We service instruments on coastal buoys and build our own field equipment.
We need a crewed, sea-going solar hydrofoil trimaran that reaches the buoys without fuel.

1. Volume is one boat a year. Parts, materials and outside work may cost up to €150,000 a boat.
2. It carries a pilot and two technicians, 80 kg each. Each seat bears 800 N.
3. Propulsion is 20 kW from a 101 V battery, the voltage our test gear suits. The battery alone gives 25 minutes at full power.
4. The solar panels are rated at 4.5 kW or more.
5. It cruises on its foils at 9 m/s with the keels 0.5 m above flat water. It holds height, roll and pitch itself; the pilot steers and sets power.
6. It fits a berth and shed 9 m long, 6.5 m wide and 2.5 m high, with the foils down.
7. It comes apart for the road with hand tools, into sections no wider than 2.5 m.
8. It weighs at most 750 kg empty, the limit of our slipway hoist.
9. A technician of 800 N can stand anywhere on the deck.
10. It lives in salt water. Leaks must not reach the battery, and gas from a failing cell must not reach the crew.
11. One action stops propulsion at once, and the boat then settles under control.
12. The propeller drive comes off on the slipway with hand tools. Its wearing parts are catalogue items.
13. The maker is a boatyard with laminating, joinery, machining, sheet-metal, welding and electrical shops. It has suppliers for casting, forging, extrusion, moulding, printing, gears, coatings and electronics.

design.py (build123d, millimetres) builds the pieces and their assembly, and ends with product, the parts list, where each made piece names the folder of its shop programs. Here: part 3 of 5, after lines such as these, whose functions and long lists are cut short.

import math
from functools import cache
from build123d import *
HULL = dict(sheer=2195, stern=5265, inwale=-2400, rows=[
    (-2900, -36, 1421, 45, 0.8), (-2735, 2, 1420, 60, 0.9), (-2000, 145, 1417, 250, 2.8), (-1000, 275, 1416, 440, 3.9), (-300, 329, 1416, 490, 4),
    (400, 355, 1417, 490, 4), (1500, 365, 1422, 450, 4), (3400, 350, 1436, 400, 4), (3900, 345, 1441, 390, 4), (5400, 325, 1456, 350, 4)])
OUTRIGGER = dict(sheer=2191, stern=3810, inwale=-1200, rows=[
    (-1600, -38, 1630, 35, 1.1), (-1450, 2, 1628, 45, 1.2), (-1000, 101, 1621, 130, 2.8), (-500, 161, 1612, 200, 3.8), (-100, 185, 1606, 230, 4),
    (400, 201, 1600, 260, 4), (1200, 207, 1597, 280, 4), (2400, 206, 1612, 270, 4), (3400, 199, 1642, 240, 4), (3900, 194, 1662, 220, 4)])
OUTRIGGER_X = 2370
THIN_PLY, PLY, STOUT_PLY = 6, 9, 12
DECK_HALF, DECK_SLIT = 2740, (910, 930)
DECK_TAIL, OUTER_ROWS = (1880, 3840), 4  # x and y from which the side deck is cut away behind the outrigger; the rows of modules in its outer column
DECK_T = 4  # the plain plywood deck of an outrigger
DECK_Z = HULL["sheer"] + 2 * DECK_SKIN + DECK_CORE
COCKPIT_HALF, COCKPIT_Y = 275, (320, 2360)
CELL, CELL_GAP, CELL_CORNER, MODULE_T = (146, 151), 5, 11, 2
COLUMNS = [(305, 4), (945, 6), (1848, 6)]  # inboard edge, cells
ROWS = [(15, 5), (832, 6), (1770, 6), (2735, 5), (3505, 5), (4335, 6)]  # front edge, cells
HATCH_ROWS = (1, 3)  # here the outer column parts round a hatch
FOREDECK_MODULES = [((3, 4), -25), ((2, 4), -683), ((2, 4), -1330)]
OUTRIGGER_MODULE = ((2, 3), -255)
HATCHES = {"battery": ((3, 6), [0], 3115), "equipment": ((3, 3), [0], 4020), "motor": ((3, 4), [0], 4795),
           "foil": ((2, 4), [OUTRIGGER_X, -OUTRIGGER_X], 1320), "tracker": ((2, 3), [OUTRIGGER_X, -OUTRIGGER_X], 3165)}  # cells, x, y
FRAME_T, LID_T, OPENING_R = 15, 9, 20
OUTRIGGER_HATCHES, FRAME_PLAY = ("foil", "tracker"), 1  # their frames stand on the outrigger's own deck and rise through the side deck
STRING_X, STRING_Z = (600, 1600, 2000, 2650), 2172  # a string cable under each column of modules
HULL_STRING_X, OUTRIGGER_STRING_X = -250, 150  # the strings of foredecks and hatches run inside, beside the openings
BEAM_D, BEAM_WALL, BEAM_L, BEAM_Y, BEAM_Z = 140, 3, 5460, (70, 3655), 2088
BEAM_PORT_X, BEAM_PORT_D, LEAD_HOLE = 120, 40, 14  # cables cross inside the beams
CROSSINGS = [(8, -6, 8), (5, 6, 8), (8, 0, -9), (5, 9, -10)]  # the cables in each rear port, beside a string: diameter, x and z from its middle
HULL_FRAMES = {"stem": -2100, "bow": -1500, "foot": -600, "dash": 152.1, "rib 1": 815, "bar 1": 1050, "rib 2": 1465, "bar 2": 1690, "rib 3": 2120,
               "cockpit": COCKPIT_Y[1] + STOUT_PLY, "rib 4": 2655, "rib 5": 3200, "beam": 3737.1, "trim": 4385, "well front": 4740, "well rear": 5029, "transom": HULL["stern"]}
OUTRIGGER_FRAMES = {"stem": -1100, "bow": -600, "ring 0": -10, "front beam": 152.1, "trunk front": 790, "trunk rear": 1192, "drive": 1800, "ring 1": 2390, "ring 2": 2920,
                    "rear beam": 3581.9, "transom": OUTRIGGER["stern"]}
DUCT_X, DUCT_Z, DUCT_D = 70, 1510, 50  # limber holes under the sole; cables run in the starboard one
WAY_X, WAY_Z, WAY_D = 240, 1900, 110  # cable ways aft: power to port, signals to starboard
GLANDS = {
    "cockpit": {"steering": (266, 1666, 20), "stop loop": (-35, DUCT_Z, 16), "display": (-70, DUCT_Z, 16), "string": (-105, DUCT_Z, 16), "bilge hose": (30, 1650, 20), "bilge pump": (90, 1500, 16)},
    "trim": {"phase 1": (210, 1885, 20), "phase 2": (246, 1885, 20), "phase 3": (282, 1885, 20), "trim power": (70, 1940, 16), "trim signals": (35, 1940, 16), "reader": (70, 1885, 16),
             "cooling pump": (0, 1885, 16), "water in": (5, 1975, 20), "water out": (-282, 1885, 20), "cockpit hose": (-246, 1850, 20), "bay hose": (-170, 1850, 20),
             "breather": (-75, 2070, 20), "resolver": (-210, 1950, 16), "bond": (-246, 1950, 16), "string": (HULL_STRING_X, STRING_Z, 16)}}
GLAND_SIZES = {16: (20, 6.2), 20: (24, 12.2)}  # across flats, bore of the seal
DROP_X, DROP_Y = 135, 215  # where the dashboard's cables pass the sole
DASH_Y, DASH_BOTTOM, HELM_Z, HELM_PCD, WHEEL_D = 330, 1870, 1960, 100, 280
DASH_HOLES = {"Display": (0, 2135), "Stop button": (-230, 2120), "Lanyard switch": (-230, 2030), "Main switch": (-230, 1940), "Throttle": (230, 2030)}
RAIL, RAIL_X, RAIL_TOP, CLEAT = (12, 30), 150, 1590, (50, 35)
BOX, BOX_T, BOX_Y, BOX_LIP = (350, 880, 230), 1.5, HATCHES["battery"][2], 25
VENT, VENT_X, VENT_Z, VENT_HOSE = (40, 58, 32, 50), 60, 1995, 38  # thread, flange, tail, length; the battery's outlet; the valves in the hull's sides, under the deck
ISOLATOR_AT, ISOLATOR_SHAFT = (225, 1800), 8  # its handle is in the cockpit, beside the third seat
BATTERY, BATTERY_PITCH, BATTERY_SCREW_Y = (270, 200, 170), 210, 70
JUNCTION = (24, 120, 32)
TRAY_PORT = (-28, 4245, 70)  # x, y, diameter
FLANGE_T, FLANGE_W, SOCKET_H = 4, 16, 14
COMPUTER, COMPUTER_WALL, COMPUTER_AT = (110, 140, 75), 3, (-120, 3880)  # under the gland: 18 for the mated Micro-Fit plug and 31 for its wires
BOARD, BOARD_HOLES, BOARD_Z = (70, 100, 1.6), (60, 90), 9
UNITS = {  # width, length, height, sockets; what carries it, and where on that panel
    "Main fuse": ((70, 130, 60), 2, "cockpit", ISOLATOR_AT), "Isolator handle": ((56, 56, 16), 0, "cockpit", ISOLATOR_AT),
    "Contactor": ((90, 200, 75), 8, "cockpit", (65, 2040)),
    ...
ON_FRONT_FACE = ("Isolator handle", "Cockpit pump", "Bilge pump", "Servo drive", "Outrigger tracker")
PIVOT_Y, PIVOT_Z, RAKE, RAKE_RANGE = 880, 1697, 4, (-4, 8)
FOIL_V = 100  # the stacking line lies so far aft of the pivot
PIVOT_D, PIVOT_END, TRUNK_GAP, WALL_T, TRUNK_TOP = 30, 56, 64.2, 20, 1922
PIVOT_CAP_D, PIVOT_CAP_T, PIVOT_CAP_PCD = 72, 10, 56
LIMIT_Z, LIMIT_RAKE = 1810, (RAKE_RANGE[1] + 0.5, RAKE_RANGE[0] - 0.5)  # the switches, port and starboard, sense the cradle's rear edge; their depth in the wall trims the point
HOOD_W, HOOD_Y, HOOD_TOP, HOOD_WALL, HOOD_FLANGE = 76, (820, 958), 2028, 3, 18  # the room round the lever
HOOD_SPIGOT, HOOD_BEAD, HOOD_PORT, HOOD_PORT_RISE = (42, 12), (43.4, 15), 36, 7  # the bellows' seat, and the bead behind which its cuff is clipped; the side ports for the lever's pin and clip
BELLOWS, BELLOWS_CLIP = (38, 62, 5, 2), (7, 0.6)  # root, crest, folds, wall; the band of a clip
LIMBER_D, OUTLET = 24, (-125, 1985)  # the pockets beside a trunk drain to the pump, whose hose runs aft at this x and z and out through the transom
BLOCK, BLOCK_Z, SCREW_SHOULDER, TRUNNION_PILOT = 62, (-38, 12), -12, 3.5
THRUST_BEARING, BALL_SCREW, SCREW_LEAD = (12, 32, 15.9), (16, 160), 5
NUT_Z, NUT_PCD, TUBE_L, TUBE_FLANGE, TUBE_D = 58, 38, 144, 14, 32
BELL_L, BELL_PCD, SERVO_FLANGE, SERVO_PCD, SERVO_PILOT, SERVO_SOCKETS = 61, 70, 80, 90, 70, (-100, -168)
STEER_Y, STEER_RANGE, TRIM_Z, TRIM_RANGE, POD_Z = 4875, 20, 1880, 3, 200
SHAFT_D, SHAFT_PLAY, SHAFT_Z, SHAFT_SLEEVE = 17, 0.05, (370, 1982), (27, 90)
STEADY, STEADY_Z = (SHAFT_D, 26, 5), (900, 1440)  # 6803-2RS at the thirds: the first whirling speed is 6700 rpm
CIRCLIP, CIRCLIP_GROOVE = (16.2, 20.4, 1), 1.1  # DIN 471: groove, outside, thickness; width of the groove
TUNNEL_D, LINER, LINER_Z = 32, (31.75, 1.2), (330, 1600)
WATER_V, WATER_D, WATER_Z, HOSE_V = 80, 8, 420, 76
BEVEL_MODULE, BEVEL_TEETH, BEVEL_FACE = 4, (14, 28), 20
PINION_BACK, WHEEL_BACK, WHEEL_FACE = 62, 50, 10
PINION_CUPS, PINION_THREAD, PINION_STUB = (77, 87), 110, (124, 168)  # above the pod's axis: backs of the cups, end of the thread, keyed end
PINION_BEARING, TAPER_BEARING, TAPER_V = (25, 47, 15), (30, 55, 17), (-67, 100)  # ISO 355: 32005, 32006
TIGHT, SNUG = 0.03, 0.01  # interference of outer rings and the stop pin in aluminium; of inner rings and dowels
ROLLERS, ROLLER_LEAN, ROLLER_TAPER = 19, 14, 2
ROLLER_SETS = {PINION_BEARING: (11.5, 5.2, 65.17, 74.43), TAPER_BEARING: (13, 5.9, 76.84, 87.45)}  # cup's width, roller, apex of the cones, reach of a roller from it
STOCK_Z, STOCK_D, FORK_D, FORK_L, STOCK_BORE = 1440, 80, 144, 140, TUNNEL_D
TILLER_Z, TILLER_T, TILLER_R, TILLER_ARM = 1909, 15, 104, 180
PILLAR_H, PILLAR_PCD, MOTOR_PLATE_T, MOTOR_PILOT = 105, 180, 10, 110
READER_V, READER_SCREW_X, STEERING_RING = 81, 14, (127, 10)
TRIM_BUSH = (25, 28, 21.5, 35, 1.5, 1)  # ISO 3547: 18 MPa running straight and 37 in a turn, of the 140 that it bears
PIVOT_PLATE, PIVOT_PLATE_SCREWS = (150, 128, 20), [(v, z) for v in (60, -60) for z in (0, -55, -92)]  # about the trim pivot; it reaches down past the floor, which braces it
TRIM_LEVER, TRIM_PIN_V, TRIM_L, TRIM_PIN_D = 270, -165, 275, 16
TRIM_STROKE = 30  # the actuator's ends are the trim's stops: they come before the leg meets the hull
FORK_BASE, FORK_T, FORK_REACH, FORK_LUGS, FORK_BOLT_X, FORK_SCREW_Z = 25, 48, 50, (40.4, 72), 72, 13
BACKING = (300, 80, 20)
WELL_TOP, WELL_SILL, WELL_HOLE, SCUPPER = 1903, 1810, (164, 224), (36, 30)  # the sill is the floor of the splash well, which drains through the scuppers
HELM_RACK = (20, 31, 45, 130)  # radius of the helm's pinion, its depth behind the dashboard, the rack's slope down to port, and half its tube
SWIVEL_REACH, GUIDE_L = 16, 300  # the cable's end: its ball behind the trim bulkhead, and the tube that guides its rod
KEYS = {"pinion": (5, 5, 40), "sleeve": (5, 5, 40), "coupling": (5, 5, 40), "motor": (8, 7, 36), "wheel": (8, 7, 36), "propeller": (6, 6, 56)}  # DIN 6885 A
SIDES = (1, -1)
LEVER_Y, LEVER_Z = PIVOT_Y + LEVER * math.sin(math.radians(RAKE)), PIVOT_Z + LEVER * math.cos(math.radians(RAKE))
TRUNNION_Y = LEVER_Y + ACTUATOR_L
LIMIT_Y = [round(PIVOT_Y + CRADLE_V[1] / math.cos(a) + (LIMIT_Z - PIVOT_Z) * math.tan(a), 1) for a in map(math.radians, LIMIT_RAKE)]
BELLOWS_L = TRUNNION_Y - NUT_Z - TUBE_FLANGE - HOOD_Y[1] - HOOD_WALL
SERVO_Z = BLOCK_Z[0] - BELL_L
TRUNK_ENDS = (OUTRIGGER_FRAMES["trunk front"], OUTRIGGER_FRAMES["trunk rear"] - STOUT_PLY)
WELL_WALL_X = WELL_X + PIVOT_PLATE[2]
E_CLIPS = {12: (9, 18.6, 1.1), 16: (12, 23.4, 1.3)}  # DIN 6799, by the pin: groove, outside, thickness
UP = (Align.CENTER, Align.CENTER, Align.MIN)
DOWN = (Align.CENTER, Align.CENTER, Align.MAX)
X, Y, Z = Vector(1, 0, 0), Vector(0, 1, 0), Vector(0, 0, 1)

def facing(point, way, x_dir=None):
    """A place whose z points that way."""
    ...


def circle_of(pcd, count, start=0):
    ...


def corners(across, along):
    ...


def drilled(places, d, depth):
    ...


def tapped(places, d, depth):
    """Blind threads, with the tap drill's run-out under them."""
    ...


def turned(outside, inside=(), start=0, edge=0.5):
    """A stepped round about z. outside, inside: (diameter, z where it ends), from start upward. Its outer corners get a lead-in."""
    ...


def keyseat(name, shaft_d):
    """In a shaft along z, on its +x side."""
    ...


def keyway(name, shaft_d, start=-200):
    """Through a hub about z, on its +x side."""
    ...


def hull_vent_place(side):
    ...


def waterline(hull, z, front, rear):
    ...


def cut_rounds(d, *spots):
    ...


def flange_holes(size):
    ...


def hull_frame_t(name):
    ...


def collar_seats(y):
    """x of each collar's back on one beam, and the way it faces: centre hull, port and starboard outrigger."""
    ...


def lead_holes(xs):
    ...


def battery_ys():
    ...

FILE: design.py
def make_pivot_plate():
    """Flat, about the trim pivot: it spreads the bush's load into a well wall."""
    wide, high, thick = PIVOT_PLATE
    with BuildPart() as plate:
        with BuildSketch():
            with Locations((0, WELL_TOP - TRIM_Z - high / 2)):
                RectangleRounded(wide, high, 10)
            cut_rounds(TRIM_BUSH[1], (0, 0))
            cut_rounds(8, *PIVOT_PLATE_SCREWS)
        extrude(amount=thick)
    return plate.part


def make_well_floor():
    """Decks the hull in above the waterline, all round the well: what splashes up runs back into the sea."""
    edge, well = waterline(HULL, WELL_SILL - THIN_PLY, HULL_FRAMES["trim"], HULL_FRAMES["well rear"] - PLY), HULL_FRAMES["well front"]
    wall = WELL_WALL_X + STOUT_PLY
    with BuildPart() as floor:
        with BuildSketch():
            with BuildLine():
                Spline(*edge)
                Polyline(edge[-1], (wall, edge[-1][1]), (wall, well), (0, well), (0, edge[0][1]), edge[0])
            make_face()
            mirror(about=Plane.YZ)
        extrude(amount=THIN_PLY, dir=Z)
    return floor.part


def make_backing_plate():
    """Ahead of the trim bulkhead; it spans both well walls."""
    with BuildPart() as plate:
        with BuildSketch():
            RectangleRounded(*BACKING[:2], 10)
            cut_rounds(13, *[(s * FORK_BOLT_X, 0) for s in SIDES])
        extrude(amount=BACKING[2])
    return plate.part


# ======== Bought parts, to their catalogue sizes

def hex_socket(across, top, depth):
    with BuildSketch(Plane.XY.offset(top)) as socket:
        RegularPolygon(across / 2, 6, major_radius=False)
    extrude(socket.sketch, amount=-depth, mode=Mode.SUBTRACT)


def make_cap_screw(d, length):
    head, key = {3: (5.5, 2.5), 4: (7, 3), 5: (8.5, 4), 6: (10, 5), 8: (13, 6), 10: (16, 8), 12: (18, 10)}[d]
    with BuildPart() as screw:
        Cylinder(head / 2, d, align=UP)
        Cylinder(d / 2, length, align=DOWN)
        ends = screw.edges().filter_by(GeomType.CIRCLE).sort_by(Axis.Z)
        chamfer([ends[0], ends[-1]], 0.075 * d)
        hex_socket(key, d, 0.55 * d)
    return screw.part


def make_countersunk_screw(d, length):
    with BuildPart() as screw:
        Cone(d / 2, 1.12 * d, 0.62 * d, align=DOWN)
        Cylinder(d / 2, length, align=DOWN)
        hex_socket({5: 3, 6: 4, 8: 5}[d], 0, 0.44 * d)
    return screw.part


def make_set_screw(d, length):
    with BuildPart() as screw:
        Cylinder(d / 2, length, align=DOWN)
        chamfer(screw.edges().sort_by(Axis.Z)[0], 0.075 * d)
        hex_socket(d / 2, 0, 0.4 * length)
    return screw.part


def make_tapping_screw(d, length):
    with BuildPart() as screw:
        Cylinder(0.95 * d, 0.83 * d, align=UP)
        fillet(screw.edges().sort_by(Axis.Z)[-1], 0.35 * d)
        Cylinder(d / 2, length, align=DOWN)
        chamfer(screw.edges().sort_by(Axis.Z)[0], 0.4 * d)
        hex_socket(0.6 * d, 0.83 * d, 0.45 * d)
    return screw.part


def make_shoulder_screw(d, length, thread, thread_length):
    """ISO 7379, from the shoulder's end."""
    with BuildPart() as screw:
        add(turned([(thread, 0), (d - 0.04, length), (1.5 * d, length + 0.7 * d)], start=-thread_length, edge=0.3))
        hex_socket(d / 2, length + 0.7 * d, 0.4 * d)
    return screw.part


def make_nut(d, across, high, collar=0.0):
    with BuildPart() as nut:
        with BuildSketch():
            RegularPolygon(across / 2, 6, major_radius=False)
        extrude(amount=high)
        Cylinder(0.46 * across, high + collar, align=UP)
        Hole(d / 2)
    return nut.part


def make_ring(bore, outside, high):
    """A washer or plain bush."""
    return turned([(outside, high)], [(bore, high)], edge=0.3 * (high > 3))


def make_bearing_ring(size, outer):
    bore, outside, wide = size
    race = bore + 0.45 * (outside - bore)
    return make_ring(race + 0.1, outside, wide) if outer else make_ring(bore, race, wide)


def make_flanged_bush(size):
    """The flange seats on z = 0; the body goes down."""
    bore, outside, length, flange, thick, lead = size
    with BuildPart() as bush:
        with Locations((0, 0, thick - length)):
            Cylinder(outside / 2, length, align=UP)
        chamfer(bush.edges().filter_by(GeomType.CIRCLE).sort_by(Axis.Z)[0], lead, lead * math.tan(math.radians(30)), reference=bush.faces().filter_by(GeomType.CYLINDER)[0])
        Cylinder(flange / 2, thick, align=UP)
        Hole(bore / 2)
        rims = bush.edges().filter_by(GeomType.CIRCLE).group_by(Axis.Z)[-1].sort_by(SortBy.RADIUS)
        chamfer(rims[0], 0.3 * thick)
        fillet(rims[-1], 0.2 * thick)
    return bush.part


def make_shaft_seal(shaft, outside, wide):
    """The air side lies on z = 0."""
    r, room = shaft / 2, (outside - shaft) / 2
    ring = [(0.93, 0), (1, 0.1), (1, 0.9), (0.93, 1), (0.76, 1), (0.72, 0.95), (0.72, 0.28)]
    lip = [(0.3, 0.28), (0.25, 0.42), (0.3, 0.56), (0.3, 0.76), (0.36, 0.8), (0.36, 0.88), (0.3, 0.95), (0.23, 0.95), (0, 0.72), (0.205, 0.28), (0.22, 0)]
    with BuildPart() as seal:
        with BuildSketch(Plane.XZ):
            Polygon(*[(r + a * room, b * wide) for a, b in ring], *[(r + a * wide, b * wide) for a, b in lip], align=None)
            with Locations((r + 0.34 * wide, 0.66 * wide)):
                Circle(0.07 * wide)  # the garter spring
        revolve(axis=Axis.Z)
    return seal.part


def make_taper_cup(size):
    """Its back lies on z = 0."""
    wide, _, apex, _ = ROLLER_SETS[size]
    slope = math.tan(math.radians(ROLLER_LEAN + ROLLER_TAPER))
    with BuildPart() as cup:
        Cylinder(size[1] / 2, wide, align=UP)
        fillet(cup.edges().filter_by(GeomType.CIRCLE).sort_by(Axis.Z)[0], 0.6)
        Cone(0.04 + apex * slope, 0.04 + (apex + wide) * slope, wide, align=UP, mode=Mode.SUBTRACT)
    return cup.part


def make_taper_cone(size):
    """Inner ring, rollers and cage, as they lie in the cup."""
    _, roller, apex, reach = ROLLER_SETS[size]
    (bore, outside, wide), taper = size, math.tan(math.radians(ROLLER_TAPER))
    long, low, high = 0.68 * wide, 0.13 * wide, 0.81 * wide
    small, large = ((z + apex) * math.tan(math.radians(ROLLER_LEAN - ROLLER_TAPER)) + 0.05 for z in (low, high))
    cage, flare, sheet = (bore + outside) / 4 + 0.2 * roller, 0.41 * wide * math.tan(math.radians(ROLLER_LEAN)), 0.12 * roller
    with BuildPart() as cone:
        with Locations((0, 0, (low + high) / 2)):
            Cone(cage - flare, cage + flare, 0.82 * wide)
            Cone(cage - flare - sheet, cage + flare - sheet, 0.82 * wide, mode=Mode.SUBTRACT)
        with PolarLocations(0, ROLLERS), Locations(Pos(0, 0, -apex) * Rot(0, ROLLER_LEAN, 0) * Pos(0, 0, reach)):
            Cone((reach - long / 2) * taper, (reach + long / 2) * taper, long)
        with BuildSketch(Plane.XZ):
            Polygon((bore / 2, 0), (small + sheet, 0), (small + sheet, low), (small, low), (large, high), (large + 0.35 * roller, high),
                    (large + 0.35 * roller, wide), (bore / 2, wide), align=None)
        revolve(axis=Axis.Z)
        fillet(cone.edges().filter_by(GeomType.CIRCLE).group_by(Axis.Z)[-1].sort_by(SortBy.RADIUS)[0], 0.6)
    return cone.part


def make_o_ring(bore, cord):
    with BuildPart() as ring:
        Torus((bore + cord) / 2, cord / 2)
    return ring.part


def make_dowel(d, length):
    return turned([(d, length)], edge=min(0.1 * d, 0.1 * length))


def make_key(name):
    wide, high, long = KEYS[name]
    with BuildPart() as key:
        with BuildSketch(Plane.YZ):
            SlotOverall(long, wide, rotation=90)
        extrude(amount=high)
    return key.part


def make_clevis_pin(d, grip):
    """With the groove of an E-clip."""
    groove, _, thick = E_CLIPS[d]
    return turned([(d - 0.05, -grip - thick - 0.25), (groove, -grip - 0.2), (d - 0.05, 0), (1.5 * d, 4)], start=-grip - 5, edge=0.3)


def make_e_clip(d):
    groove, outside, thick = E_CLIPS[d]
    with BuildPart() as clip:
        add(make_ring(groove, outside, thick))
        Box(outside, 0.85 * groove, 4, align=(Align.MIN, Align.CENTER, Align.CENTER), mode=Mode.SUBTRACT)
    return clip.part

def make_circlip():
    with BuildPart() as clip:
        add(make_ring(*CIRCLIP))
        Box(CIRCLIP[1], 2, 4, align=(Align.MIN, Align.CENTER, Align.CENTER), mode=Mode.SUBTRACT)
    return clip.part


def make_bearing_nut():
    with BuildPart() as nut:
        add(turned([(32, 2), (38, 7)], [(PINION_BEARING[0], 7)]))
        with PolarLocations(19, 4):
            Box(4, 5, 20, mode=Mode.SUBTRACT)
    return nut.part


def make_bearing_boot():
    """At its free size: it is stretched over the bearing, and squeezed in the liner. Air passes in its flutes."""
    (_, outside, wide), free = STEADY, LINER[0] - 2 * LINER[1] + 0.2
    with BuildPart() as boot:
        add(turned([(free, wide + 1)], [(outside - 3.5, 0), (outside - 1.4, wide), (outside - 3.5, wide + 1)], start=-1, edge=0.3))
        with PolarLocations(free / 2 + 1, 4, 45):
            Cylinder(2, 4 * wide, mode=Mode.SUBTRACT)
    return boot.part


def make_anode(d, high, stud):
    with BuildPart() as anode:
        Cylinder(d / 2, high, align=UP)
        fillet(anode.edges().sort_by(Axis.Z)[-1], high - 2)
        Cylinder(stud / 2, 10, align=DOWN)
        hex_socket(5, high, 4)
    return anode.part


def make_shaft_anode():
    with BuildPart() as anode:
        Cone(20, 11, 36, align=UP)
        fillet(anode.edges().sort_by(Axis.Z)[-1], 8)
        Cylinder(8, 18, align=UP, mode=Mode.SUBTRACT)
    return anode.part


def make_gland(thread):
    """Its sealing face lies on z = 0."""
    flats, bore = GLAND_SIZES[thread]
    with BuildPart() as gland:
        add(turned([(thread, 0), (flats - 1, 22)], start=-18))
        for z, high in ((0, 4), (9, 9)):
            with BuildSketch(Plane.XY.offset(z)):
                RegularPolygon(flats / 2, 6, major_radius=False)
            extrude(amount=high)
        Hole(bore / 2)
    return gland.part


def make_grommet(hole, panel, lips=2):
    return turned([*[(hole + 6, 0)] * (lips - 1), (hole, panel), (hole + 6, panel + 2)], [(hole - 6, panel + 2)], start=-2 if lips > 1 else 1, edge=0)


def make_cable_seal(side):
    """Fills a port behind the rear beam's sleeve. It is split through its bores, so that it opens when the outrigger comes off.
    Epoxy, which is not drawn, closes the gap between sleeve and bulkhead round the port."""
    with BuildPart() as seal:
        add(turned([(BEAM_PORT_D, PLY), (BEAM_PORT_D + 6, PLY + 4)], start=1, edge=0))
        for d, x, z in CROSSINGS + [(5, side * 10, -3)]:
            drilled([(x, -z, PLY + 4)], d + 0.2, 2 * PLY)
    return seal.part


def make_hood_plug():
    """A blind grommet; the hood's outside lies on z = 0."""
    return turned([(HOOD_PORT + 4, -HOOD_WALL), (HOOD_PORT, 0), (HOOD_PORT + 6, 2)], start=-HOOD_WALL - 1.5, edge=0)


def make_bellows():
    """From the hood's spigot to the push tube."""
    (seat, cuff), (root, crest, folds, wall) = HOOD_SPIGOT, BELLOWS
    pleats = [((crest if k % 2 else root) / 2, cuff + (BELLOWS_L - 2 * cuff) * k / (2 * folds)) for k in range(1, 2 * folds)]
    inside = [(seat / 2, 0), (seat / 2, cuff), *pleats, (TUBE_D / 2, BELLOWS_L - cuff), (TUBE_D / 2, BELLOWS_L)]
    with BuildPart() as bellows:
        with BuildSketch(Plane.XZ):
            Polygon(*[(r + wall, z) for r, z in inside], *inside[::-1], align=None)
        revolve(axis=Axis.Z)
    return bellows.part


def make_bellows_clip(seat):
    (wide, thick), bore = BELLOWS_CLIP, seat + 2 * BELLOWS[3]
    with BuildPart() as clip:
        Cylinder(bore / 2 + thick, wide)
        Box(bore / 2 + 3, 5, wide, align=(Align.MIN, Align.CENTER, Align.CENTER))  # the pinched ear
        Hole(bore / 2)
    return clip.part


def make_vent():
    """A skin fitting with a hose tail; its flange seats on z = 0."""
    thread, flange, tail, long = VENT
    return turned([(tail, -18), (thread, 0), (flange, 6)], [(tail - 5, 6)], start=-long)


def make_buffer():
    return turned([(6, 0), (25, 20)], start=-10)


def make_limit_switch():
    """Its face lies on z = 0."""
    return turned([(12, 35), (9, 40)])


def make_pivot_sensor():
    with BuildPart() as sensor:
        add(turned([(68, 4), (40, 18)]))
        with Locations(*circle_of(PIVOT_CAP_PCD, 4, 45)):
            Hole(2.75)
    return sensor.part


def make_ball_screw():
    d, thread = BALL_SCREW
    return turned([(10, SCREW_SHOULDER - 28), (THRUST_BEARING[0], SCREW_SHOULDER), (d, SCREW_SHOULDER + thread)], start=SCREW_SHOULDER - 48)


def make_ball_nut():
    with BuildPart() as nut:
        add(turned([(48, 0), (28, 40)], [(BALL_SCREW[0] + 0.1, 40)], start=-10))
        Box(48, 40, 100, mode=Mode.INTERSECT)
        with Locations(*circle_of(NUT_PCD, 4, 45)):
            Hole(2.75)
    return nut.part


def make_rod_end():
    """M12, about its ball; the stud points to -z."""
    with BuildPart() as end:
        Cylinder(16, 12, rotation=(0, 90, 0))
        Cylinder(9, 16, rotation=(0, 90, 0))
        Cylinder(5.5, 22, align=DOWN)
        with Locations((0, 0, -22)):
            Cylinder(6, 32, align=DOWN)
        Cylinder(6, 16, rotation=(0, 90, 0), mode=Mode.SUBTRACT)
    return end.part


def clamp_screw_places(size):
    d, length, _, screw = size
    return [facing((-round(0.36 * d), screw + 1, length / 2 + s * round(0.3 * length)), Y) for s in SIDES]


def make_coupling(size, keys=()):
    """Two clamping hubs and their spider."""
    d, length, bores, screw = size
    with BuildPart() as coupling:
        add(turned([(d, 0.42 * length), (d - 3, 0.58 * length), (d, length)], [(bores[0], length / 2), (bores[1], length)]))
        Box(d, 1, length, align=(Align.MAX, Align.CENTER, Align.MIN), mode=Mode.SUBTRACT)
        drilled(clamp_screw_places(size), screw, d)
        drilled(clamp_screw_places(size), screw + 0.4, screw + 1)
        with Locations(*clamp_screw_places(size)):
            Cylinder(0.75 * screw + 0.75, d, align=UP, mode=Mode.SUBTRACT)
        for key, bore, start in zip(keys, bores, (0, length / 2)):
            keyway(key, bore, start)
    return coupling.part


def make_servo():
    """Its flange lies on z = 0: windings, brake and encoder behind it, two sockets on top."""
    with BuildPart() as servo:
        for start, end, corner in ((0, -8, 3), (-8, -118, 24), (-119, -155, 24), (-156, -180, 26)):
            with BuildSketch(Plane.XY.offset(start)) as section:
                Rectangle(SERVO_FLANGE, SERVO_FLANGE)
                chamfer(section.vertices(), corner)
            extrude(amount=end - start)
        Cylinder(35, 175, align=DOWN)
        Cylinder(SERVO_PILOT / 2 - 0.02, 3, align=UP)
        add(turned([(19.1, -112), (45, -13), (19.1, 3)], start=-150, edge=0), mode=Mode.SUBTRACT)
        drilled(circle_of(SERVO_PCD, 4, 45), 6.6, 8)
        with Locations(*[facing((0, SERVO_FLANGE / 2, z), Y) for z in SERVO_SOCKETS]):
            Cylinder(8, SOCKET_H, align=UP)
    return servo.part


def make_servo_rotor():
    return turned([(19, -111), (44, -14), (19, 35)], start=-149)


def bevel_gear(teeth, mate, hub, face, back):
    """About z from the apex of its cone. The flanks are drawn in four facets"""
    cone, reach = math.atan2(teeth, mate), BEVEL_MODULE * math.hypot(teeth, mate) / 2
    toe = 1 - BEVEL_FACE / reach
    heel = lambda rise, across=0: Vector(reach * math.sin(cone) + rise * math.cos(cone), across, reach * math.cos(cone) - rise * math.sin(cone))
    flank = [(BEVEL_MODULE * rise, BEVEL_MODULE * half) for rise, half in ((-1.4, 0.8), (-0.5, 0.76), (0, 0.7), (0.45, 0.52), (0.85, 0.28))]
    tooth = [heel(rise, s * half) for s in SIDES for rise, half in flank[::s]]
    root, rim = heel(-1.1 * BEVEL_MODULE), heel(-2.2 * BEVEL_MODULE)
    with BuildPart() as gear:
        with BuildSketch(Plane.XZ):
            Polygon((0, face), (min(hub / 2, root.X * toe - 1), face), (root.X * toe, root.Z * toe), (root.X, root.Z), (rim.X, rim.Z), (hub / 2, rim.Z + 1), (hub / 2, back), (0, back), align=None)
        revolve(axis=Axis.Z)
        with PolarLocations(0, teeth):
            add(Solid.make_loft([Wire.make_polygon([p * share for p in tooth]) for share in (toe + 0.01, 0.99)], ruled=True))
    return gear.part


def make_bevel_wheel():
    with BuildPart() as wheel:
        add(bevel_gear(*BEVEL_TEETH[::-1], 46, WHEEL_FACE, WHEEL_BACK - 1))
        with Locations((0, 0, WHEEL_BACK)):
            Cylinder(20, 2, align=DOWN)
        Hole(TAPER_BEARING[0] / 2)
        keyway("wheel", TAPER_BEARING[0])
    return wheel.part


def make_bevel_pinion():
    """In one piece with its shank: a press seat for the lower cone, a sliding one for the upper, which the nut sets; thread, shoulder and keyed end."""
    with BuildPart() as pinion:
        add(bevel_gear(*BEVEL_TEETH, 32, 39, PINION_BACK))
        add(turned([(PINION_BEARING[0] - SNUG, PINION_THREAD), (20, PINION_STUB[0]), (SHAFT_D - 0.03, PINION_STUB[1])], start=PINION_BACK - 2, edge=1))
        add(turned([(PINION_BEARING[0] + SNUG, PINION_CUPS[0])], start=PINION_BACK - 2, edge=0))
        keyseat("pinion", SHAFT_D)
    return pinion.part


def make_motor():
    """Its flange lies on z = 0. The terminal box lies to port, the bonding stud, the water spigots and the resolver's socket to starboard."""
    with BuildPart() as motor:
        add(turned([(MOTOR_PILOT, 0), (204, 12), (160, 140), (150, 150), (70, 160)], [(24.1, 14), (85, 116), (24.1, 135), (0, 160)], start=-4, edge=1))
        drilled([(x, y, 12) for x, y in circle_of(PILLAR_PCD, 4, 45)], 9, 12)
        with Locations((88, 0, 80)):
            Box(30, 44, 100)
        with Locations(*[facing((-78, 0, z), -X) for z in (20, 50, 80, 110)]):
            Cylinder(7, 25, align=UP)
    return motor.part


def make_motor_rotor():
    with BuildPart() as rotor:
        add(turned([(24, 15), (84, 115), (24, 134)], start=-50))
        keyseat("motor", 24)
    return rotor.part


def make_steering_reader():
    with BuildPart() as reader:
        with Locations((0, READER_V - 4.5)):
            Box(35, 25, 10, align=DOWN)
        drilled([(s * READER_SCREW_X, READER_V) for s in SIDES], 3.4, 10)
    return reader.part


def make_steering_ring():
    with BuildPart() as ring:
        add(make_ring(STOCK_D, *STEERING_RING))
        drilled([facing((0, -STEERING_RING[0] / 2, STEERING_RING[1] / 2), -Y)], 5, STEERING_RING[0] / 2)
    return ring.part


def make_junction_box():
    """Hangs from z = 0; the string runs through it along y."""
    with BuildPart() as box:
        Box(*JUNCTION, align=DOWN)
        fillet(box.edges().filter_by(Axis.Z), 3)
        drilled([facing((0, JUNCTION[1] / 2, STRING_Z + DECK_T / 2 - HULL["sheer"]), Y)], 10, JUNCTION[1])
    return box.part


def make_hose_tail():
    return turned([(WATER_D - 0.1, 0), (12, 3), (8, 22)], [(5.5, 22)], start=-15, edge=0.3)


def make_breather_nipple():
    return turned([(8, 0), (12, 4), (6, 18)], [(3.5, 18)], start=-8, edge=0.3)


def make_trim_case():
    """About its rear pin, which lies along x; the rod points to +z and the motor lies toward +y."""
    with BuildPart() as case:
        with BuildSketch(Plane.XY.offset(25)):
            with Locations((0, 35)):
                SlotCenterToCenter(70, 76, rotation=90)
        extrude(amount=50)
        Box(40, 36, 25, align=UP)
        Cylinder(18, 40, rotation=(0, 90, 0))
        with Locations((0, 0, 75)):
            Cylinder(31, 150, align=UP)
        with Locations((0, 70, 75)):
            Cylinder(34, 140, align=UP)
        Cylinder(TRIM_PIN_D / 2 + 0.05, 40, rotation=(0, 90, 0), mode=Mode.SUBTRACT)
        drilled([(0, 0, 225)], 38.2, 150)
    return case.part


def make_trim_rod():
    with BuildPart() as rod:
        add(turned([(38, TRIM_L + 18)], start=75 + TRIM_STROKE / 2, edge=2))
        with Locations((0, 0, TRIM_L)):
            Cylinder(TRIM_PIN_D / 2 + 0.05, 40, rotation=(0, 90, 0), mode=Mode.SUBTRACT)
    return rod.part


def make_cable_anchor():
    """The sealed socket in which the steering cable's guide tube swivels."""
    with BuildPart() as anchor:
        add(turned([(16, 0), (40, SWIVEL_REACH + 6)], [(10, SWIVEL_REACH + 6)], start=-25))
        with Locations((0, 0, SWIVEL_REACH)):
            Sphere(13.1, mode=Mode.SUBTRACT)
    return anchor.part


def make_cable_guide():
    with BuildPart() as guide:
        Sphere(13)
        Cylinder(8, GUIDE_L, align=UP)
        Hole(5.05)
    return guide.part


def make_cable_rod():
    """About its ball eye; the rod points to -y."""
    with BuildPart() as rod:
        Cylinder(14, 7)
        with Locations(facing((0, -9, 0), -Y)):
            Cylinder(3.5, 20, align=UP)
        with Locations(facing((0, -25, 0), -Y)):
            Cylinder(5, GUIDE_L + 50, align=UP)
        Sphere(9.05, mode=Mode.SUBTRACT)
    return rod.part


def make_cable_eye():
    with BuildPart() as ball:
        Sphere(9)
        Box(20, 20, 11.8, mode=Mode.INTERSECT)
        Hole(5)
    return ball.part


def helm_exit():
    """The line of the rack and the cable's core, along x."""
    radius, depth, slope, _ = HELM_RACK
    return Rot(0, 0, slope) * Pos(0, radius, -depth)


def make_helm():
    """Behind the dashboard, whose back lies on z = 0, with the tube of its rack."""
    reach = HELM_RACK[3]
    with BuildPart() as helm:
        add(turned([(80, 0), (40, 45)], start=-55, edge=1))
        Cylinder(65, 18, align=DOWN)
        with Locations(helm_exit()):
            Box(2 * reach, 30, 24)
        add(turned([(19.1, -38), (42, -24), (19.1, 45)], start=-45, edge=0), mode=Mode.SUBTRACT)
        drilled([helm_exit() * facing(X * reach, X)], 10, reach)
        tapped(circle_of(HELM_PCD, 4, 45), 6, 14)
    return helm.part


def make_helm_shaft():
    with BuildPart() as shaft:
        add(turned([(19, -37), (2 * HELM_RACK[0] - 9, -25), (19, 60), (16, 84), (12, 100)], start=-44))
        with Locations((8, 0, 72)):
            Box(4, 5, 18)  # its key
    return shaft.part


def make_wheel():
    with BuildPart() as wheel:
        Cylinder(28, 25, align=UP)
        with Locations((0, 0, 14)):
            Torus(WHEEL_D / 2 - 13, 13)
            with PolarLocations(WHEEL_D / 4 + 4, 3, 30):
                Box(WHEEL_D / 2 - 34, 24, 6)
        Hole(8)
        Box(10.3, 5, 60, align=(Align.MIN, Align.CENTER, Align.CENTER), mode=Mode.SUBTRACT)
    return wheel.part


def make_control(name):
    """A unit for a 22 mm panel hole; the panel's face lies on z = 0."""
    with BuildPart() as control:
        add(turned([(20, -22), (22, 0), (30, 10)], start=-45))
        with Locations((0, 0, 10)):
            if name == "Display":
                Box(150, 90, 18, align=UP)
            elif name == "Stop button":
                Cylinder(20, 22, align=UP)
            elif name == "Throttle":
                Box(16, 90, 20, align=(Align.CENTER, Align.MIN, Align.MIN))
            else:
                Box(8, 26, 18, align=UP)
        fillet(control.edges().group_by(Axis.Z)[-1], 3)
    return control.part


def make_height_sensor():
    """It looks along -z from under the deck."""
    return turned([(40, -70), (30, -6), (70, 0)], start=-110, edge=1)


def make_battery():
    """Its positive post lies toward +x, the socket of its cell taps in the middle."""
    wide, long, high = BATTERY
    with BuildPart() as battery:
        Box(wide, long, high, align=UP)
        fillet(battery.edges().filter_by(Axis.Z), 8)
        Box(2 * RAIL_X + 24, long - 20, FLANGE_T, align=UP)
        drilled([(x, y, FLANGE_T) for x, y in corners(2 * RAIL_X, 2 * BATTERY_SCREW_Y)], 5.5, FLANGE_T)
        with Locations(*[(s * (wide / 2 - 35), 0, high) for s in SIDES]):
            Cylinder(10, 24, align=UP)
        with Locations((0, 0, high)):
            Cylinder(9, SOCKET_H, align=UP)
    return battery.part


def socket_spot(name, k):
    (_, long, high), count = UNITS[name][:2]
    return Vector(0, long * ((k + 0.5) / count - 0.5), high)


def make_unit(name):
    """A sealed case with two flanges and a row of keyed sockets."""
    size, count = UNITS[name][:2]
    with BuildPart() as unit:
        Box(*size, align=UP)
        fillet(unit.edges().filter_by(Axis.Y).group_by(Axis.Z)[-1], 0.3 * size[0] if "pump" in name else 5)
        with BuildSketch():
            RectangleRounded(size[0], size[1] + 2 * FLANGE_W, 4)
            cut_rounds(4.5, *flange_holes(size))
        extrude(amount=FLANGE_T)
        if size[0] > 110:  # cooling fins
            with Locations(*[(s * x, 0, size[2]) for s in SIDES for x in range(22, size[0] // 2 - 8, 10)]):
                Box(5, size[1], 24, mode=Mode.SUBTRACT)
        for k in range(count):
            with Locations(socket_spot(name, k)):
                Cylinder(9, SOCKET_H, align=UP)
                Box(11, 3, SOCKET_H, align=(Align.MIN, Align.CENTER, Align.MIN))
        if name == "Main fuse":  # the handle's shaft enters its back
            Cylinder(ISOLATOR_SHAFT / 2, SOCKET_H, align=UP, mode=Mode.SUBTRACT)
    return unit.part


def make_isolator_handle():
    """Its sealed bezel covers the hole through which its shaft turns the battery's disconnect switch."""
    _, long, high = UNITS["Isolator handle"][0]
    with BuildPart() as handle:
        add(make_unit("Isolator handle"))
        with Locations((0, 0, high)):
            Cylinder(20, 6, align=UP)
            Box(14, long - 4, 28, align=UP)
        fillet(handle.edges().group_by(Axis.Z)[-1], 3)
        Cylinder(ISOLATOR_SHAFT / 2 - 0.1, STOUT_PLY + SOCKET_H - 2, align=DOWN)
    return handle.part


# ======== Places

OUTRIGGERS = [Pos(s * OUTRIGGER_X, 0, 0) for s in SIDES]
CRADLES = [o * Pos(0, PIVOT_Y, PIVOT_Z) * Rot(-RAKE, 0, 0) for o in OUTRIGGERS]
ACTUATORS = [o * facing((0, TRUNNION_Y, LEVER_Z), -Y) for o in OUTRIGGERS]
LEG = Pos(0, STEER_Y, 0)
POD = LEG * Pos(0, 0, POD_Z)
PROP_AXIS = POD * facing((0, 0, 0), Y, -Z)
TAPER_SEATS = [PROP_AXIS * Pos(0, 0, TAPER_V[0]), PROP_AXIS * facing((0, 0, TAPER_V[1] + TAPER_BEARING[2]), -Z)]
TRIM_PIN = Vector(0, STEER_Y + TRIM_PIN_V, TRIM_Z + TRIM_LEVER)
TRIM_ANCHOR = TRIM_PIN - Y * TRIM_L
TILLER_EYE = Vector(TILLER_ARM, STEER_Y, TILLER_Z + TILLER_T + 6)
ANCHOR = facing((TILLER_EYE.X, HULL_FRAMES["trim"], TILLER_EYE.Z), Y)
SWIVEL = ANCHOR * Pos(0, 0, SWIVEL_REACH)
PINION_SEATS = [POD * facing((0, 0, z), Z * s) for z, s in zip(PINION_CUPS, (-1, 1))]
FOILS = [cradle * Pos(0, FOIL_V) for cradle in CRADLES]
HELM = facing((0, DASH_Y - PLY, HELM_Z), Y)
BATTERY_BOX = Pos(0, BOX_Y, RAIL_TOP)
BATTERY_TOP = BATTERY_BOX * Pos(0, 0, BOX[2] + 2 * BOX_T)
GAS_OUTLET = BATTERY_TOP * facing((VENT_X, 0, -BOX_T), -Z)
HULL_VENTS = [hull_vent_place(s) for s in SIDES]  # the battery's duct ends at the port one; the bay breathes through the other
OUTLETS = [o * facing((OUTLET[0], OUTRIGGER["stern"], OUTLET[1]), Y) for o in OUTRIGGERS]
COMPUTER_BOX = Pos(*COMPUTER_AT, RAIL_TOP + STOUT_PLY)
LID_Z = DECK_Z + FRAME_T
COLLARS = [facing((x, y, BEAM_Z), X * s, Y * s) for y in BEAM_Y for x, s in collar_seats(y)]
PIVOT_CAPS = [o * facing((s * (TRUNK_GAP / 2 + WALL_T), PIVOT_Y, PIVOT_Z), X * s) for o in OUTRIGGERS for s in SIDES]
ON_PANEL = {panel: [name for name, unit in UNITS.items() if unit[2] == panel] for panel in ("tray", *GLANDS)}
HEIGHT_SENSORS = [Vector(s * (STRING_X[1] + 100), 300, HULL["sheer"]) for s in SIDES]


def within(parents, *places):
    """Each place in each parent, parent by parent."""
    return [parent * (place if isinstance(place, Location) else Pos(*place)) for parent in parents for place in places]


def across(y):
    """Stands a flat frame up, its after face at y."""
    return facing((0, y, 0), -Y)


def along(x, thick, y=0, z=0):
    """Stands a flat piece up fore and aft, its middle at x."""
    return facing((x - thick / 2, y, z), X)


def round_of(pcd, count, start, z, way=Z):
    return [facing((x, y, z), way) for x, y in circle_of(pcd, count, start)]


def both_hands(z, thick):
    """A flat piece to port, and turned over to starboard."""
    return [Pos(0, 0, z), Pos(0, 0, z + thick) * Rot(0, 180, 0)]


def trunk_ends(*places):
    """In each trunk, from the outer face of its front and its rear bar: y is the boat's z, and z looks into the trunk."""
    return within(within(OUTRIGGERS, *[facing((0, y, 0), Y * s, -X * s) for y, s in zip(TRUNK_ENDS, SIDES)]), *places)


def limit_switches(out):
    return within(OUTRIGGERS, *[facing((s * (TRUNK_GAP / 2 + out), y, LIMIT_Z), X * s) for y, s in zip(LIMIT_Y, SIDES)])


def pivot_plate_screws(out):
    return [facing((s * (WELL_WALL_X + STOUT_PLY + out), STEER_Y + v, TRIM_Z + z), X * s) for v, z in PIVOT_PLATE_SCREWS for s in SIDES]


def gland_places(thread, frames=GLANDS):
    """Each on the wet side of its bulkhead."""
    wet = {"cockpit": (COCKPIT_Y[1], -Y), "trim": (HULL_FRAMES["trim"], Y)}
    return [facing((x, wet[frame][0], z), wet[frame][1]) for frame in frames for x, z, size in GLANDS[frame].values() if size == thread]


def unit_places(name):
    _, _, panel, (x, y) = UNITS[name]
    if panel == "tray":
        return [Pos(x, y, RAIL_TOP + STOUT_PLY)]
    face = HULL_FRAMES.get(panel) or OUTRIGGER_FRAMES[panel.removeprefix("outrigger ")]
    place = facing((x, face - STOUT_PLY, y), -Y) if name in ON_FRONT_FACE else facing((x, face, y), Y, -X)
    return [place] if panel in HULL_FRAMES else within(OUTRIGGERS, place)


def unit_screws(*names):
    return [place * Pos(x, y, FLANGE_T) for name in names for place in unit_places(name) for x, y in flange_holes(UNITS[name][0])]


def on_dash(name):
    x, z = DASH_HOLES[name]
    return facing((x, DASH_Y, z), Y, -X)


def hatch_places(name, z):
    return [Pos(x, HATCHES[name][2], z) for x in HATCHES[name][1]]


def module_layout():
    """Each solar module: its cells, its middle, and the copy that it is bonded to."""
    found = [(cells, (0, y, DECK_Z), "Centre deck-2") for cells, y in FOREDECK_MODULES]
    for k, s in enumerate(SIDES):
        found.append((OUTRIGGER_MODULE[0], (s * OUTRIGGER_X, OUTRIGGER_MODULE[1], HULL["sheer"] + THIN_PLY), f"Outrigger foredeck-{k + 1}"))
        for row, (y, long) in enumerate(ROWS):
            outer = COLUMNS[2][0]
            for x, wide in COLUMNS[:2] + ([(outer, 2), (outer + 5 * CELL[0], 1)] if row in HATCH_ROWS else COLUMNS[2:] * (row < OUTER_ROWS)):
                found.append(((wide, long), (s * (x + wide * CELL[0] / 2), y + long * CELL[1] / 2, DECK_Z), "Centre deck-2" if x < DECK_SLIT[0] else f"Side deck-{k + 3}"))
    return found + [(cells, (x, y, LID_Z + LID_T), f"{name.capitalize()} hatch lid-{k + 1}") for name, (cells, xs, y) in HATCHES.items() for k, x in enumerate(xs)]


def module_places(cells):
    return [Pos(*middle) for size, middle, _ in module_layout() if size == cells]


def branches():
    """For the modules on foredeck and lids that join a string on its way: where the lead starts, and where its junction box hangs."""
    lid = LID_Z + LID_T
    middle = [(y, DECK_Z) for _, y in FOREDECK_MODULES[:-1]] + [(HATCHES[name][2], lid) for name in ("battery", "equipment")]
    outer = [(s * OUTRIGGER_X, HATCHES[name][2]) for s in SIDES for name in OUTRIGGER_HATCHES]
    return [((0, y, z), (HULL_STRING_X, y, HULL["sheer"])) for y, z in middle] + [((x, y, lid), (x + OUTRIGGER_STRING_X, y, OUTRIGGER["sheer"])) for x, y in outer]


# ======== Cables and hoses

def cable(d, colour, *points, bend=0):
    """Along a chain of corners, each rounded. A point is (x, y, z) on the boat, or (body, point)."""
    owned = [(p[0], Vector(p[1])) if isinstance(p, tuple) and isinstance(p[0], str) else ("boat", Vector(p)) for p in points]
    ways = [(b - a).normalized() for (_, a), (_, b) in zip(owned, owned[1:])]
    through = [(*owned[0], ways[0])]
    for (body, corner), before, after in zip(owned[1:], ways, ways[1:]):
        reach = (bend or 3.6 * d) * math.tan(math.radians(before.get_angle(after)) / 2)
        through += [(body, corner - before * reach, before), (body, corner + after * reach, after)] if reach > 1 else [(body, corner, after)]
    through.append((*owned[-1], ways[-1]))
    return {"d": d, "finish": colour + " rubber", "through": [[body, [round(v, 2) for v in p], [round(v, 4) for v in way]] for body, p, way in through]}


def up(name, k, z):
    """From a socket on a tray up to z."""
    socket = (unit_places(name)[0] * Pos(socket_spot(name, k) + Z * SOCKET_H)).position
    return [socket, Vector(socket.X, socket.Y, z)]


def out(name, k, reach, copy=0):
    """From a socket on a bulkhead straight out."""
    return [(unit_places(name)[copy] * Pos(socket_spot(name, k) + Z * (SOCKET_H + more))).position for more in (0, reach)]


def gland(frame, name):
    """Aft through a watertight bulkhead."""
    x, z, thread = GLANDS[frame][name]
    straight = 3 * thread
    return [Vector(x, HULL_FRAMES[frame] + y, z) for y in (-STOUT_PLY - straight, straight)]


def lane_z(lane):
    return WAY_Z + 24 * (lane // 3 - 1)


def way(frame, side, lane):
    """Aft through a bulkhead's cable way, in one of nine lanes."""
    return [Vector(side * (WAY_X + 24 * (lane % 3 - 1)), HULL_FRAMES[frame] + y, lane_z(lane)) for y in (-hull_frame_t(frame) - 15, 20)]


def to_tray(start, side, lane, name, k):
    """From behind the cockpit, aft along the hull's side and clear of the battery's hatch, to a socket on the tray."""
    end = way("beam", side, lane)[1] - Y * 15
    return [*start, Vector(end.X, max(HULL_FRAMES["rib 4"] - 30, start[-1].Y + 60), end.Z), end, *up(name, k, end.Z)[::-1]]


def battery_post(side, k, z):
    x, y = side * (BATTERY[0] / 2 - 35), BOX_Y + battery_ys()[k]
    return [Vector(x, y, RAIL_TOP + BOX_T + BATTERY[2] + 24), Vector(x, y, z)]


def supply_cables():
    link_z = RAIL_TOP + BATTERY[2] + 16
    links = [cable(11, "orange", battery_post(s, k, link_z)[1] + Y * 10, battery_post(s, k + 1, link_z)[1] - Y * 10) for k, s in enumerate((-1, 1, -1))]
    taps = [Vector(0, BOX_Y + y, RAIL_TOP + BOX_T + BATTERY[2] + SOCKET_H) for y in battery_ys()]
    chain = [cable(6, "grey", a + Vector(0, 9, -6), b + Vector(0, -9, -6)) for a, b in zip(taps, taps[1:])]
    ends = [cable(6, "grey", taps[k], (0, taps[k].Y, z), *out("Battery manager", n, 120)[::-1])
            for n, (k, z) in enumerate(((0, 1880), (3, 1910)), 1)]
    bond = Vector(0, BOX_Y - BOX[1] / 2, 1780)
    tail = Pos(0, 0, -VENT[3])
    duct = (HULL_VENTS[0] * tail).position
    return links + chain + ends + [
        cable(11, "orange", *battery_post(1, 0, 2000), *out("Main fuse", 1, 150)[::-1]),
        cable(11, "orange", *out("Main fuse", 0, 65), *out("Contactor", 7, 50)[::-1]),
        cable(11, "orange", *to_tray(out("Contactor", 0, 50), 1, 0, "Motor controller", 3)),
        cable(11, "black", *battery_post(1, 3, 1990), *way("beam", 1, 8), *up("Motor controller", 2, lane_z(8))[::-1]),
        cable(8, "black", *to_tray(out("Contactor", 2, 65), 1, 3, "Motor controller", 1)),
        cable(8, "black", *up("Converter", 5, 1760), *up("Motor controller", 0, 1760)[::-1]),
        cable(8, "orange", *to_tray(out("Contactor", 1, 35), 1, 2, "Converter", 0)),
        cable(8, "orange", *out("Centre tracker", 4, 45), *out("Contactor", 6, 40)[::-1]),
        cable(5, "green", bond, bond - Y * 60, *out("Battery manager", 0, 120)[::-1]),
        cable(VENT_HOSE, "black", (GAS_OUTLET * tail).position, (VENT_X, BOX_Y, duct.Z), duct, bend=3 * VENT_HOSE),  # the gas duct: fire-resistant hose
        cable(6, "red", *up("Converter", 4, 1790), *up("Backup battery", 1, 1790)[::-1]),
        cable(6, "red", *up("Backup battery", 0, 1750), *up("Signal hub", 9, 1750)[::-1]),
        cable(5, "red", *up("Backup battery", 5, 1750), (TRAY_PORT[0], 4268, 1750), *out("Bilge pump", 1, 31)[::-1]),
        cable(5, "red", *to_tray([*out("Cockpit pump", 0, 26), gland("cockpit", "bilge pump")[0] - Y * 52, gland("cockpit", "bilge pump")[1], Vector(-150, 2560, 1800)], -1, 0, "Backup battery", 2))]


def dash_back(name, dx, y):
    x, z = DASH_HOLES[name]
    return [Vector(x + dx, DASH_Y - 45, z), Vector(x + dx, y, z)]


def control_cables():
    def to_hub(dx, name, lane, k):  # down through the sole, aft in the duct and through the cockpit's bulkhead
        duct = [(dx - DROP_X, DROP_Y, 1800), (dx - DROP_X, DROP_Y, DUCT_Z + 10), (dx - DUCT_X, 500, DUCT_Z), (dx - DUCT_X, 2200, DUCT_Z)]
        return to_tray(duct + gland("cockpit", name), -1, lane, "Signal hub", k)
    plug = (COMPUTER_BOX * Pos(0, 0, BOARD_Z + BOARD[2])).position
    heights = [cable(5, "grey", p + Vector(-s * 15, 0, -40), (s * STRING_X[1], p.Y, p.Z - 40), (s * STRING_X[1], p.Y - 80, BEAM_Z), (s * STRING_X[1], BEAM_Y[0], BEAM_Z),
                     (s * BEAM_PORT_X, BEAM_Y[0], BEAM_Z), (s * BEAM_PORT_X, 185, BEAM_Z), *dash_back("Display", s * 8, 205)[::-1]) for s, p in zip(SIDES, HEIGHT_SENSORS)]
    return heights + [
        cable(5, "yellow", *dash_back("Stop button", 0, 250), *dash_back("Lanyard switch", 4, 250)[::-1]),
        cable(5, "yellow", *dash_back("Lanyard switch", -4, 250), *dash_back("Main switch", -4, 250)[::-1]),
        cable(5, "yellow", *dash_back("Main switch", 4, DROP_Y), *to_hub(5, "stop loop", 1, 0)),
        cable(5, "grey", *dash_back("Throttle", 0, 250), *dash_back("Display", 2.6, 250)[::-1]),
        cable(5, "grey", *dash_back("Display", -2.6, 230), *to_hub(-5, "display", 2, 1)),
        cable(5, "yellow", *out("Contactor", 5, 25), *out("Battery manager", 6, 60)[::-1]),
        cable(5, "yellow", *to_tray(out("Battery manager", 5, 100), -1, 6, "Signal hub", 4)),
        cable(5, "grey", *to_tray(out("Battery manager", 3, 100), -1, 3, "Signal hub", 5)),
        cable(5, "grey", *to_tray(out("Inertial unit", 0, 120), -1, 8, "Signal hub", 6)),
        cable(5, "grey", *up("Motor controller", 4, 1765), *up("Signal hub", 8, 1765)[::-1]),
        cable(11, "grey", plug, plug + Z * 135, *up("Signal hub", 7, plug.Z + 135)[::-1]),  # its contacts go into the plug once it has passed the gland
        cable(5, "red", *up("Signal hub", 10, 1885), *gland("trim", "cooling pump"), (0, 4500, 1885), *out("Cooling pump", 0, 31)[::-1])]

def string_cable(x, z):
    """Under one column of modules, and into the rear beam."""
    (_, first), *_, (_, last) = lead_holes([x])
    turn, toward = max(last, BEAM_Y[1] + 100) + 60, x if DECK_SLIT[0] < abs(x) < OUTRIGGER_X else -x
    return [(x, first, DECK_Z), (x, first, STRING_Z), (x, turn, STRING_Z), (x, turn, STRING_Z - 50), (x, BEAM_Y[1] + 110, BEAM_Z), (x, BEAM_Y[1] + 25, BEAM_Z),
            (x + math.copysign(100, toward), BEAM_Y[1] + 25, z)]


def module_cables():
    """Each module's two-core lead plugs into a string; its own bonded back seals the hole in the deck."""
    lid, x, bow = LID_Z + LID_T, HULL_STRING_X, FOREDECK_MODULES[-1][1]
    stern, last = HATCHES["motor"][2], HATCHES["battery"][2] - 100
    return [
        *[cable(5, "black", (u, y, DECK_Z), (u, y, STRING_Z), (u, y + 35, STRING_Z)) for s in SIDES for column in STRING_X for u, y in lead_holes([s * column])[1:]],
        *[cable(5, "black", (u, y, z), (u, y, STRING_Z), (box - math.copysign(JUNCTION[0] / 2, box - u), y, STRING_Z)) for (u, y, z), (box, _, _) in branches()],
        cable(5, "black", (0, bow, DECK_Z), (0, bow, STRING_Z), (x, bow + 550, STRING_Z), (x, 180, STRING_Z), (-DROP_X, DROP_Y - 12, 1800), (-DROP_X, DROP_Y - 12, DUCT_Z),
              (-DUCT_X, 500, DUCT_Z - 10), (-DUCT_X, 2200, DUCT_Z - 10), *gland("cockpit", "string"), (-175, 2490, 1700), *out("Centre tracker", 0, 34)[::-1]),
        cable(5, "black", (0, stern, lid), (0, stern, DECK_Z), (x + 80, stern, DECK_Z), (x, stern - 100, STRING_Z), (x, last, STRING_Z), *out("Centre tracker", 3, 150)[::-1])]


def outrigger_cables(k):
    s, y, body = SIDES[k], BEAM_Y[1], ("port", "starboard")[k] + " actuator"
    at = lambda x, y, z: Vector(s * OUTRIGGER_X + x, y, z)

    def crossing(dx, dz, aft):  # from the equipment bay through the rear beam into the outrigger
        return [(s * BEAM_PORT_X + dx, y + aft, BEAM_Z + dz), (s * BEAM_PORT_X + dx, y + dx, BEAM_Z + dz), at(dx, y + dx, BEAM_Z + dz)]

    def servo(z, top):
        socket = (ACTUATORS[k] * Pos(0, SERVO_FLANGE / 2 + SOCKET_H, SERVO_Z + z)).position
        return [(body, socket), (body, Vector(socket.X, socket.Y, top))]

    drive = lambda socket, reach: out("Servo drive", socket, reach, k)[::-1]
    tracker = lambda socket, reach: out("Outrigger tracker", socket, reach, k)[::-1]
    over = lambda x, z: [at(x, 1150, TRUNK_TOP + z), at(x, 1470, TRUNK_TOP + z)]  # sensor leads pass beside the servo
    switch = lambda n, x: at(SIDES[n] * x, LIMIT_Y[n], LIMIT_Z)
    return [
        cable(8, "red", *up("Converter", 1 + k, BEAM_Z + 8), *crossing(-6, 8, 130), at(-6, 1690, BEAM_Z + 8), *drive(6, 40)),
        cable(5, "grey", *up("Signal hub", 3 - k, BEAM_Z + 8), *crossing(6, 8, 115), at(6, 1660, BEAM_Z + 8), *drive(5, 65)),
        cable(8, "orange", *out("Contactor", 3 + k, 80), way("rib 4", 1, 4 + 2 * k)[0], (WAY_X - 24 * k, y + 150, lane_z(4 + 2 * k)),
              *crossing(0, -9, 150), at(0, 3435, BEAM_Z - 9), *tracker(4, 40)),
        cable(5, "black", *string_cable(s * STRING_X[0], BEAM_Z - 3), (s * (BEAM_PORT_X + 10), y + 25, BEAM_Z - 3), (s * (BEAM_PORT_X + 10), y + 125, BEAM_Z - 3),
              (s * WAY_X, y + 125, lane_z(7)), (s * WAY_X, 2900, lane_z(7)), *out("Centre tracker", 2 - k, 170)[::-1]),
        *[cable(5, "black", *string_cable(s * x, BEAM_Z - 2), at(dx, y + 25, BEAM_Z - 2), at(dx, 3400 - 30 * n, BEAM_Z - 2), *tracker(3 - n, 75 + 30 * n))
          for n, (x, dx) in enumerate(zip(STRING_X[1:], (11, -11, 0)))],
        cable(5, "black", at(0, OUTRIGGER_MODULE[1], HULL["sheer"] + THIN_PLY), at(0, OUTRIGGER_MODULE[1], STRING_Z), at(OUTRIGGER_STRING_X, OUTRIGGER_FRAMES["ring 0"] - 40, STRING_Z),
              at(OUTRIGGER_STRING_X, 3320, STRING_Z), *tracker(0, 165)),
        cable(7, "orange", *servo(SERVO_SOCKETS[0], 2110), at(20, 1560, 2110), *drive(4, 95)),
        cable(5, "green", *servo(SERVO_SOCKETS[1], 2085), at(-20, 1520, 2085), *drive(3, 125)),
        *[cable(5, "grey", switch(n, 72), switch(n, 100), *over(SIDES[n] * 80, 25), *drive(2 - n, 150)) for n in range(2)],
        cable(5, "grey", at(80, PIVOT_Y, PIVOT_Z), at(105, PIVOT_Y, PIVOT_Z), *over(88, 35), *drive(0, 150)),
        cable(5, "red", *up("Backup battery", 4 - k, BEAM_Z - 10), *crossing(9, -10, 105), at(9, 1760, BEAM_Z - 10), at(115, 1720, 2000), at(115, 1500, 1700),
              *out("Outrigger pump", 0, 130, k)[::-1]),
        cable(5, "grey", *out("Outrigger pump", 1, 90, k), *[p - X * 6 for p in drive(0, 60)]),
        cable(12, "clear", *out("Outrigger pump", 2, 60, k), at(OUTLET[0], 1400, OUTLET[1]), OUTLETS[k].position + Y * 30)]
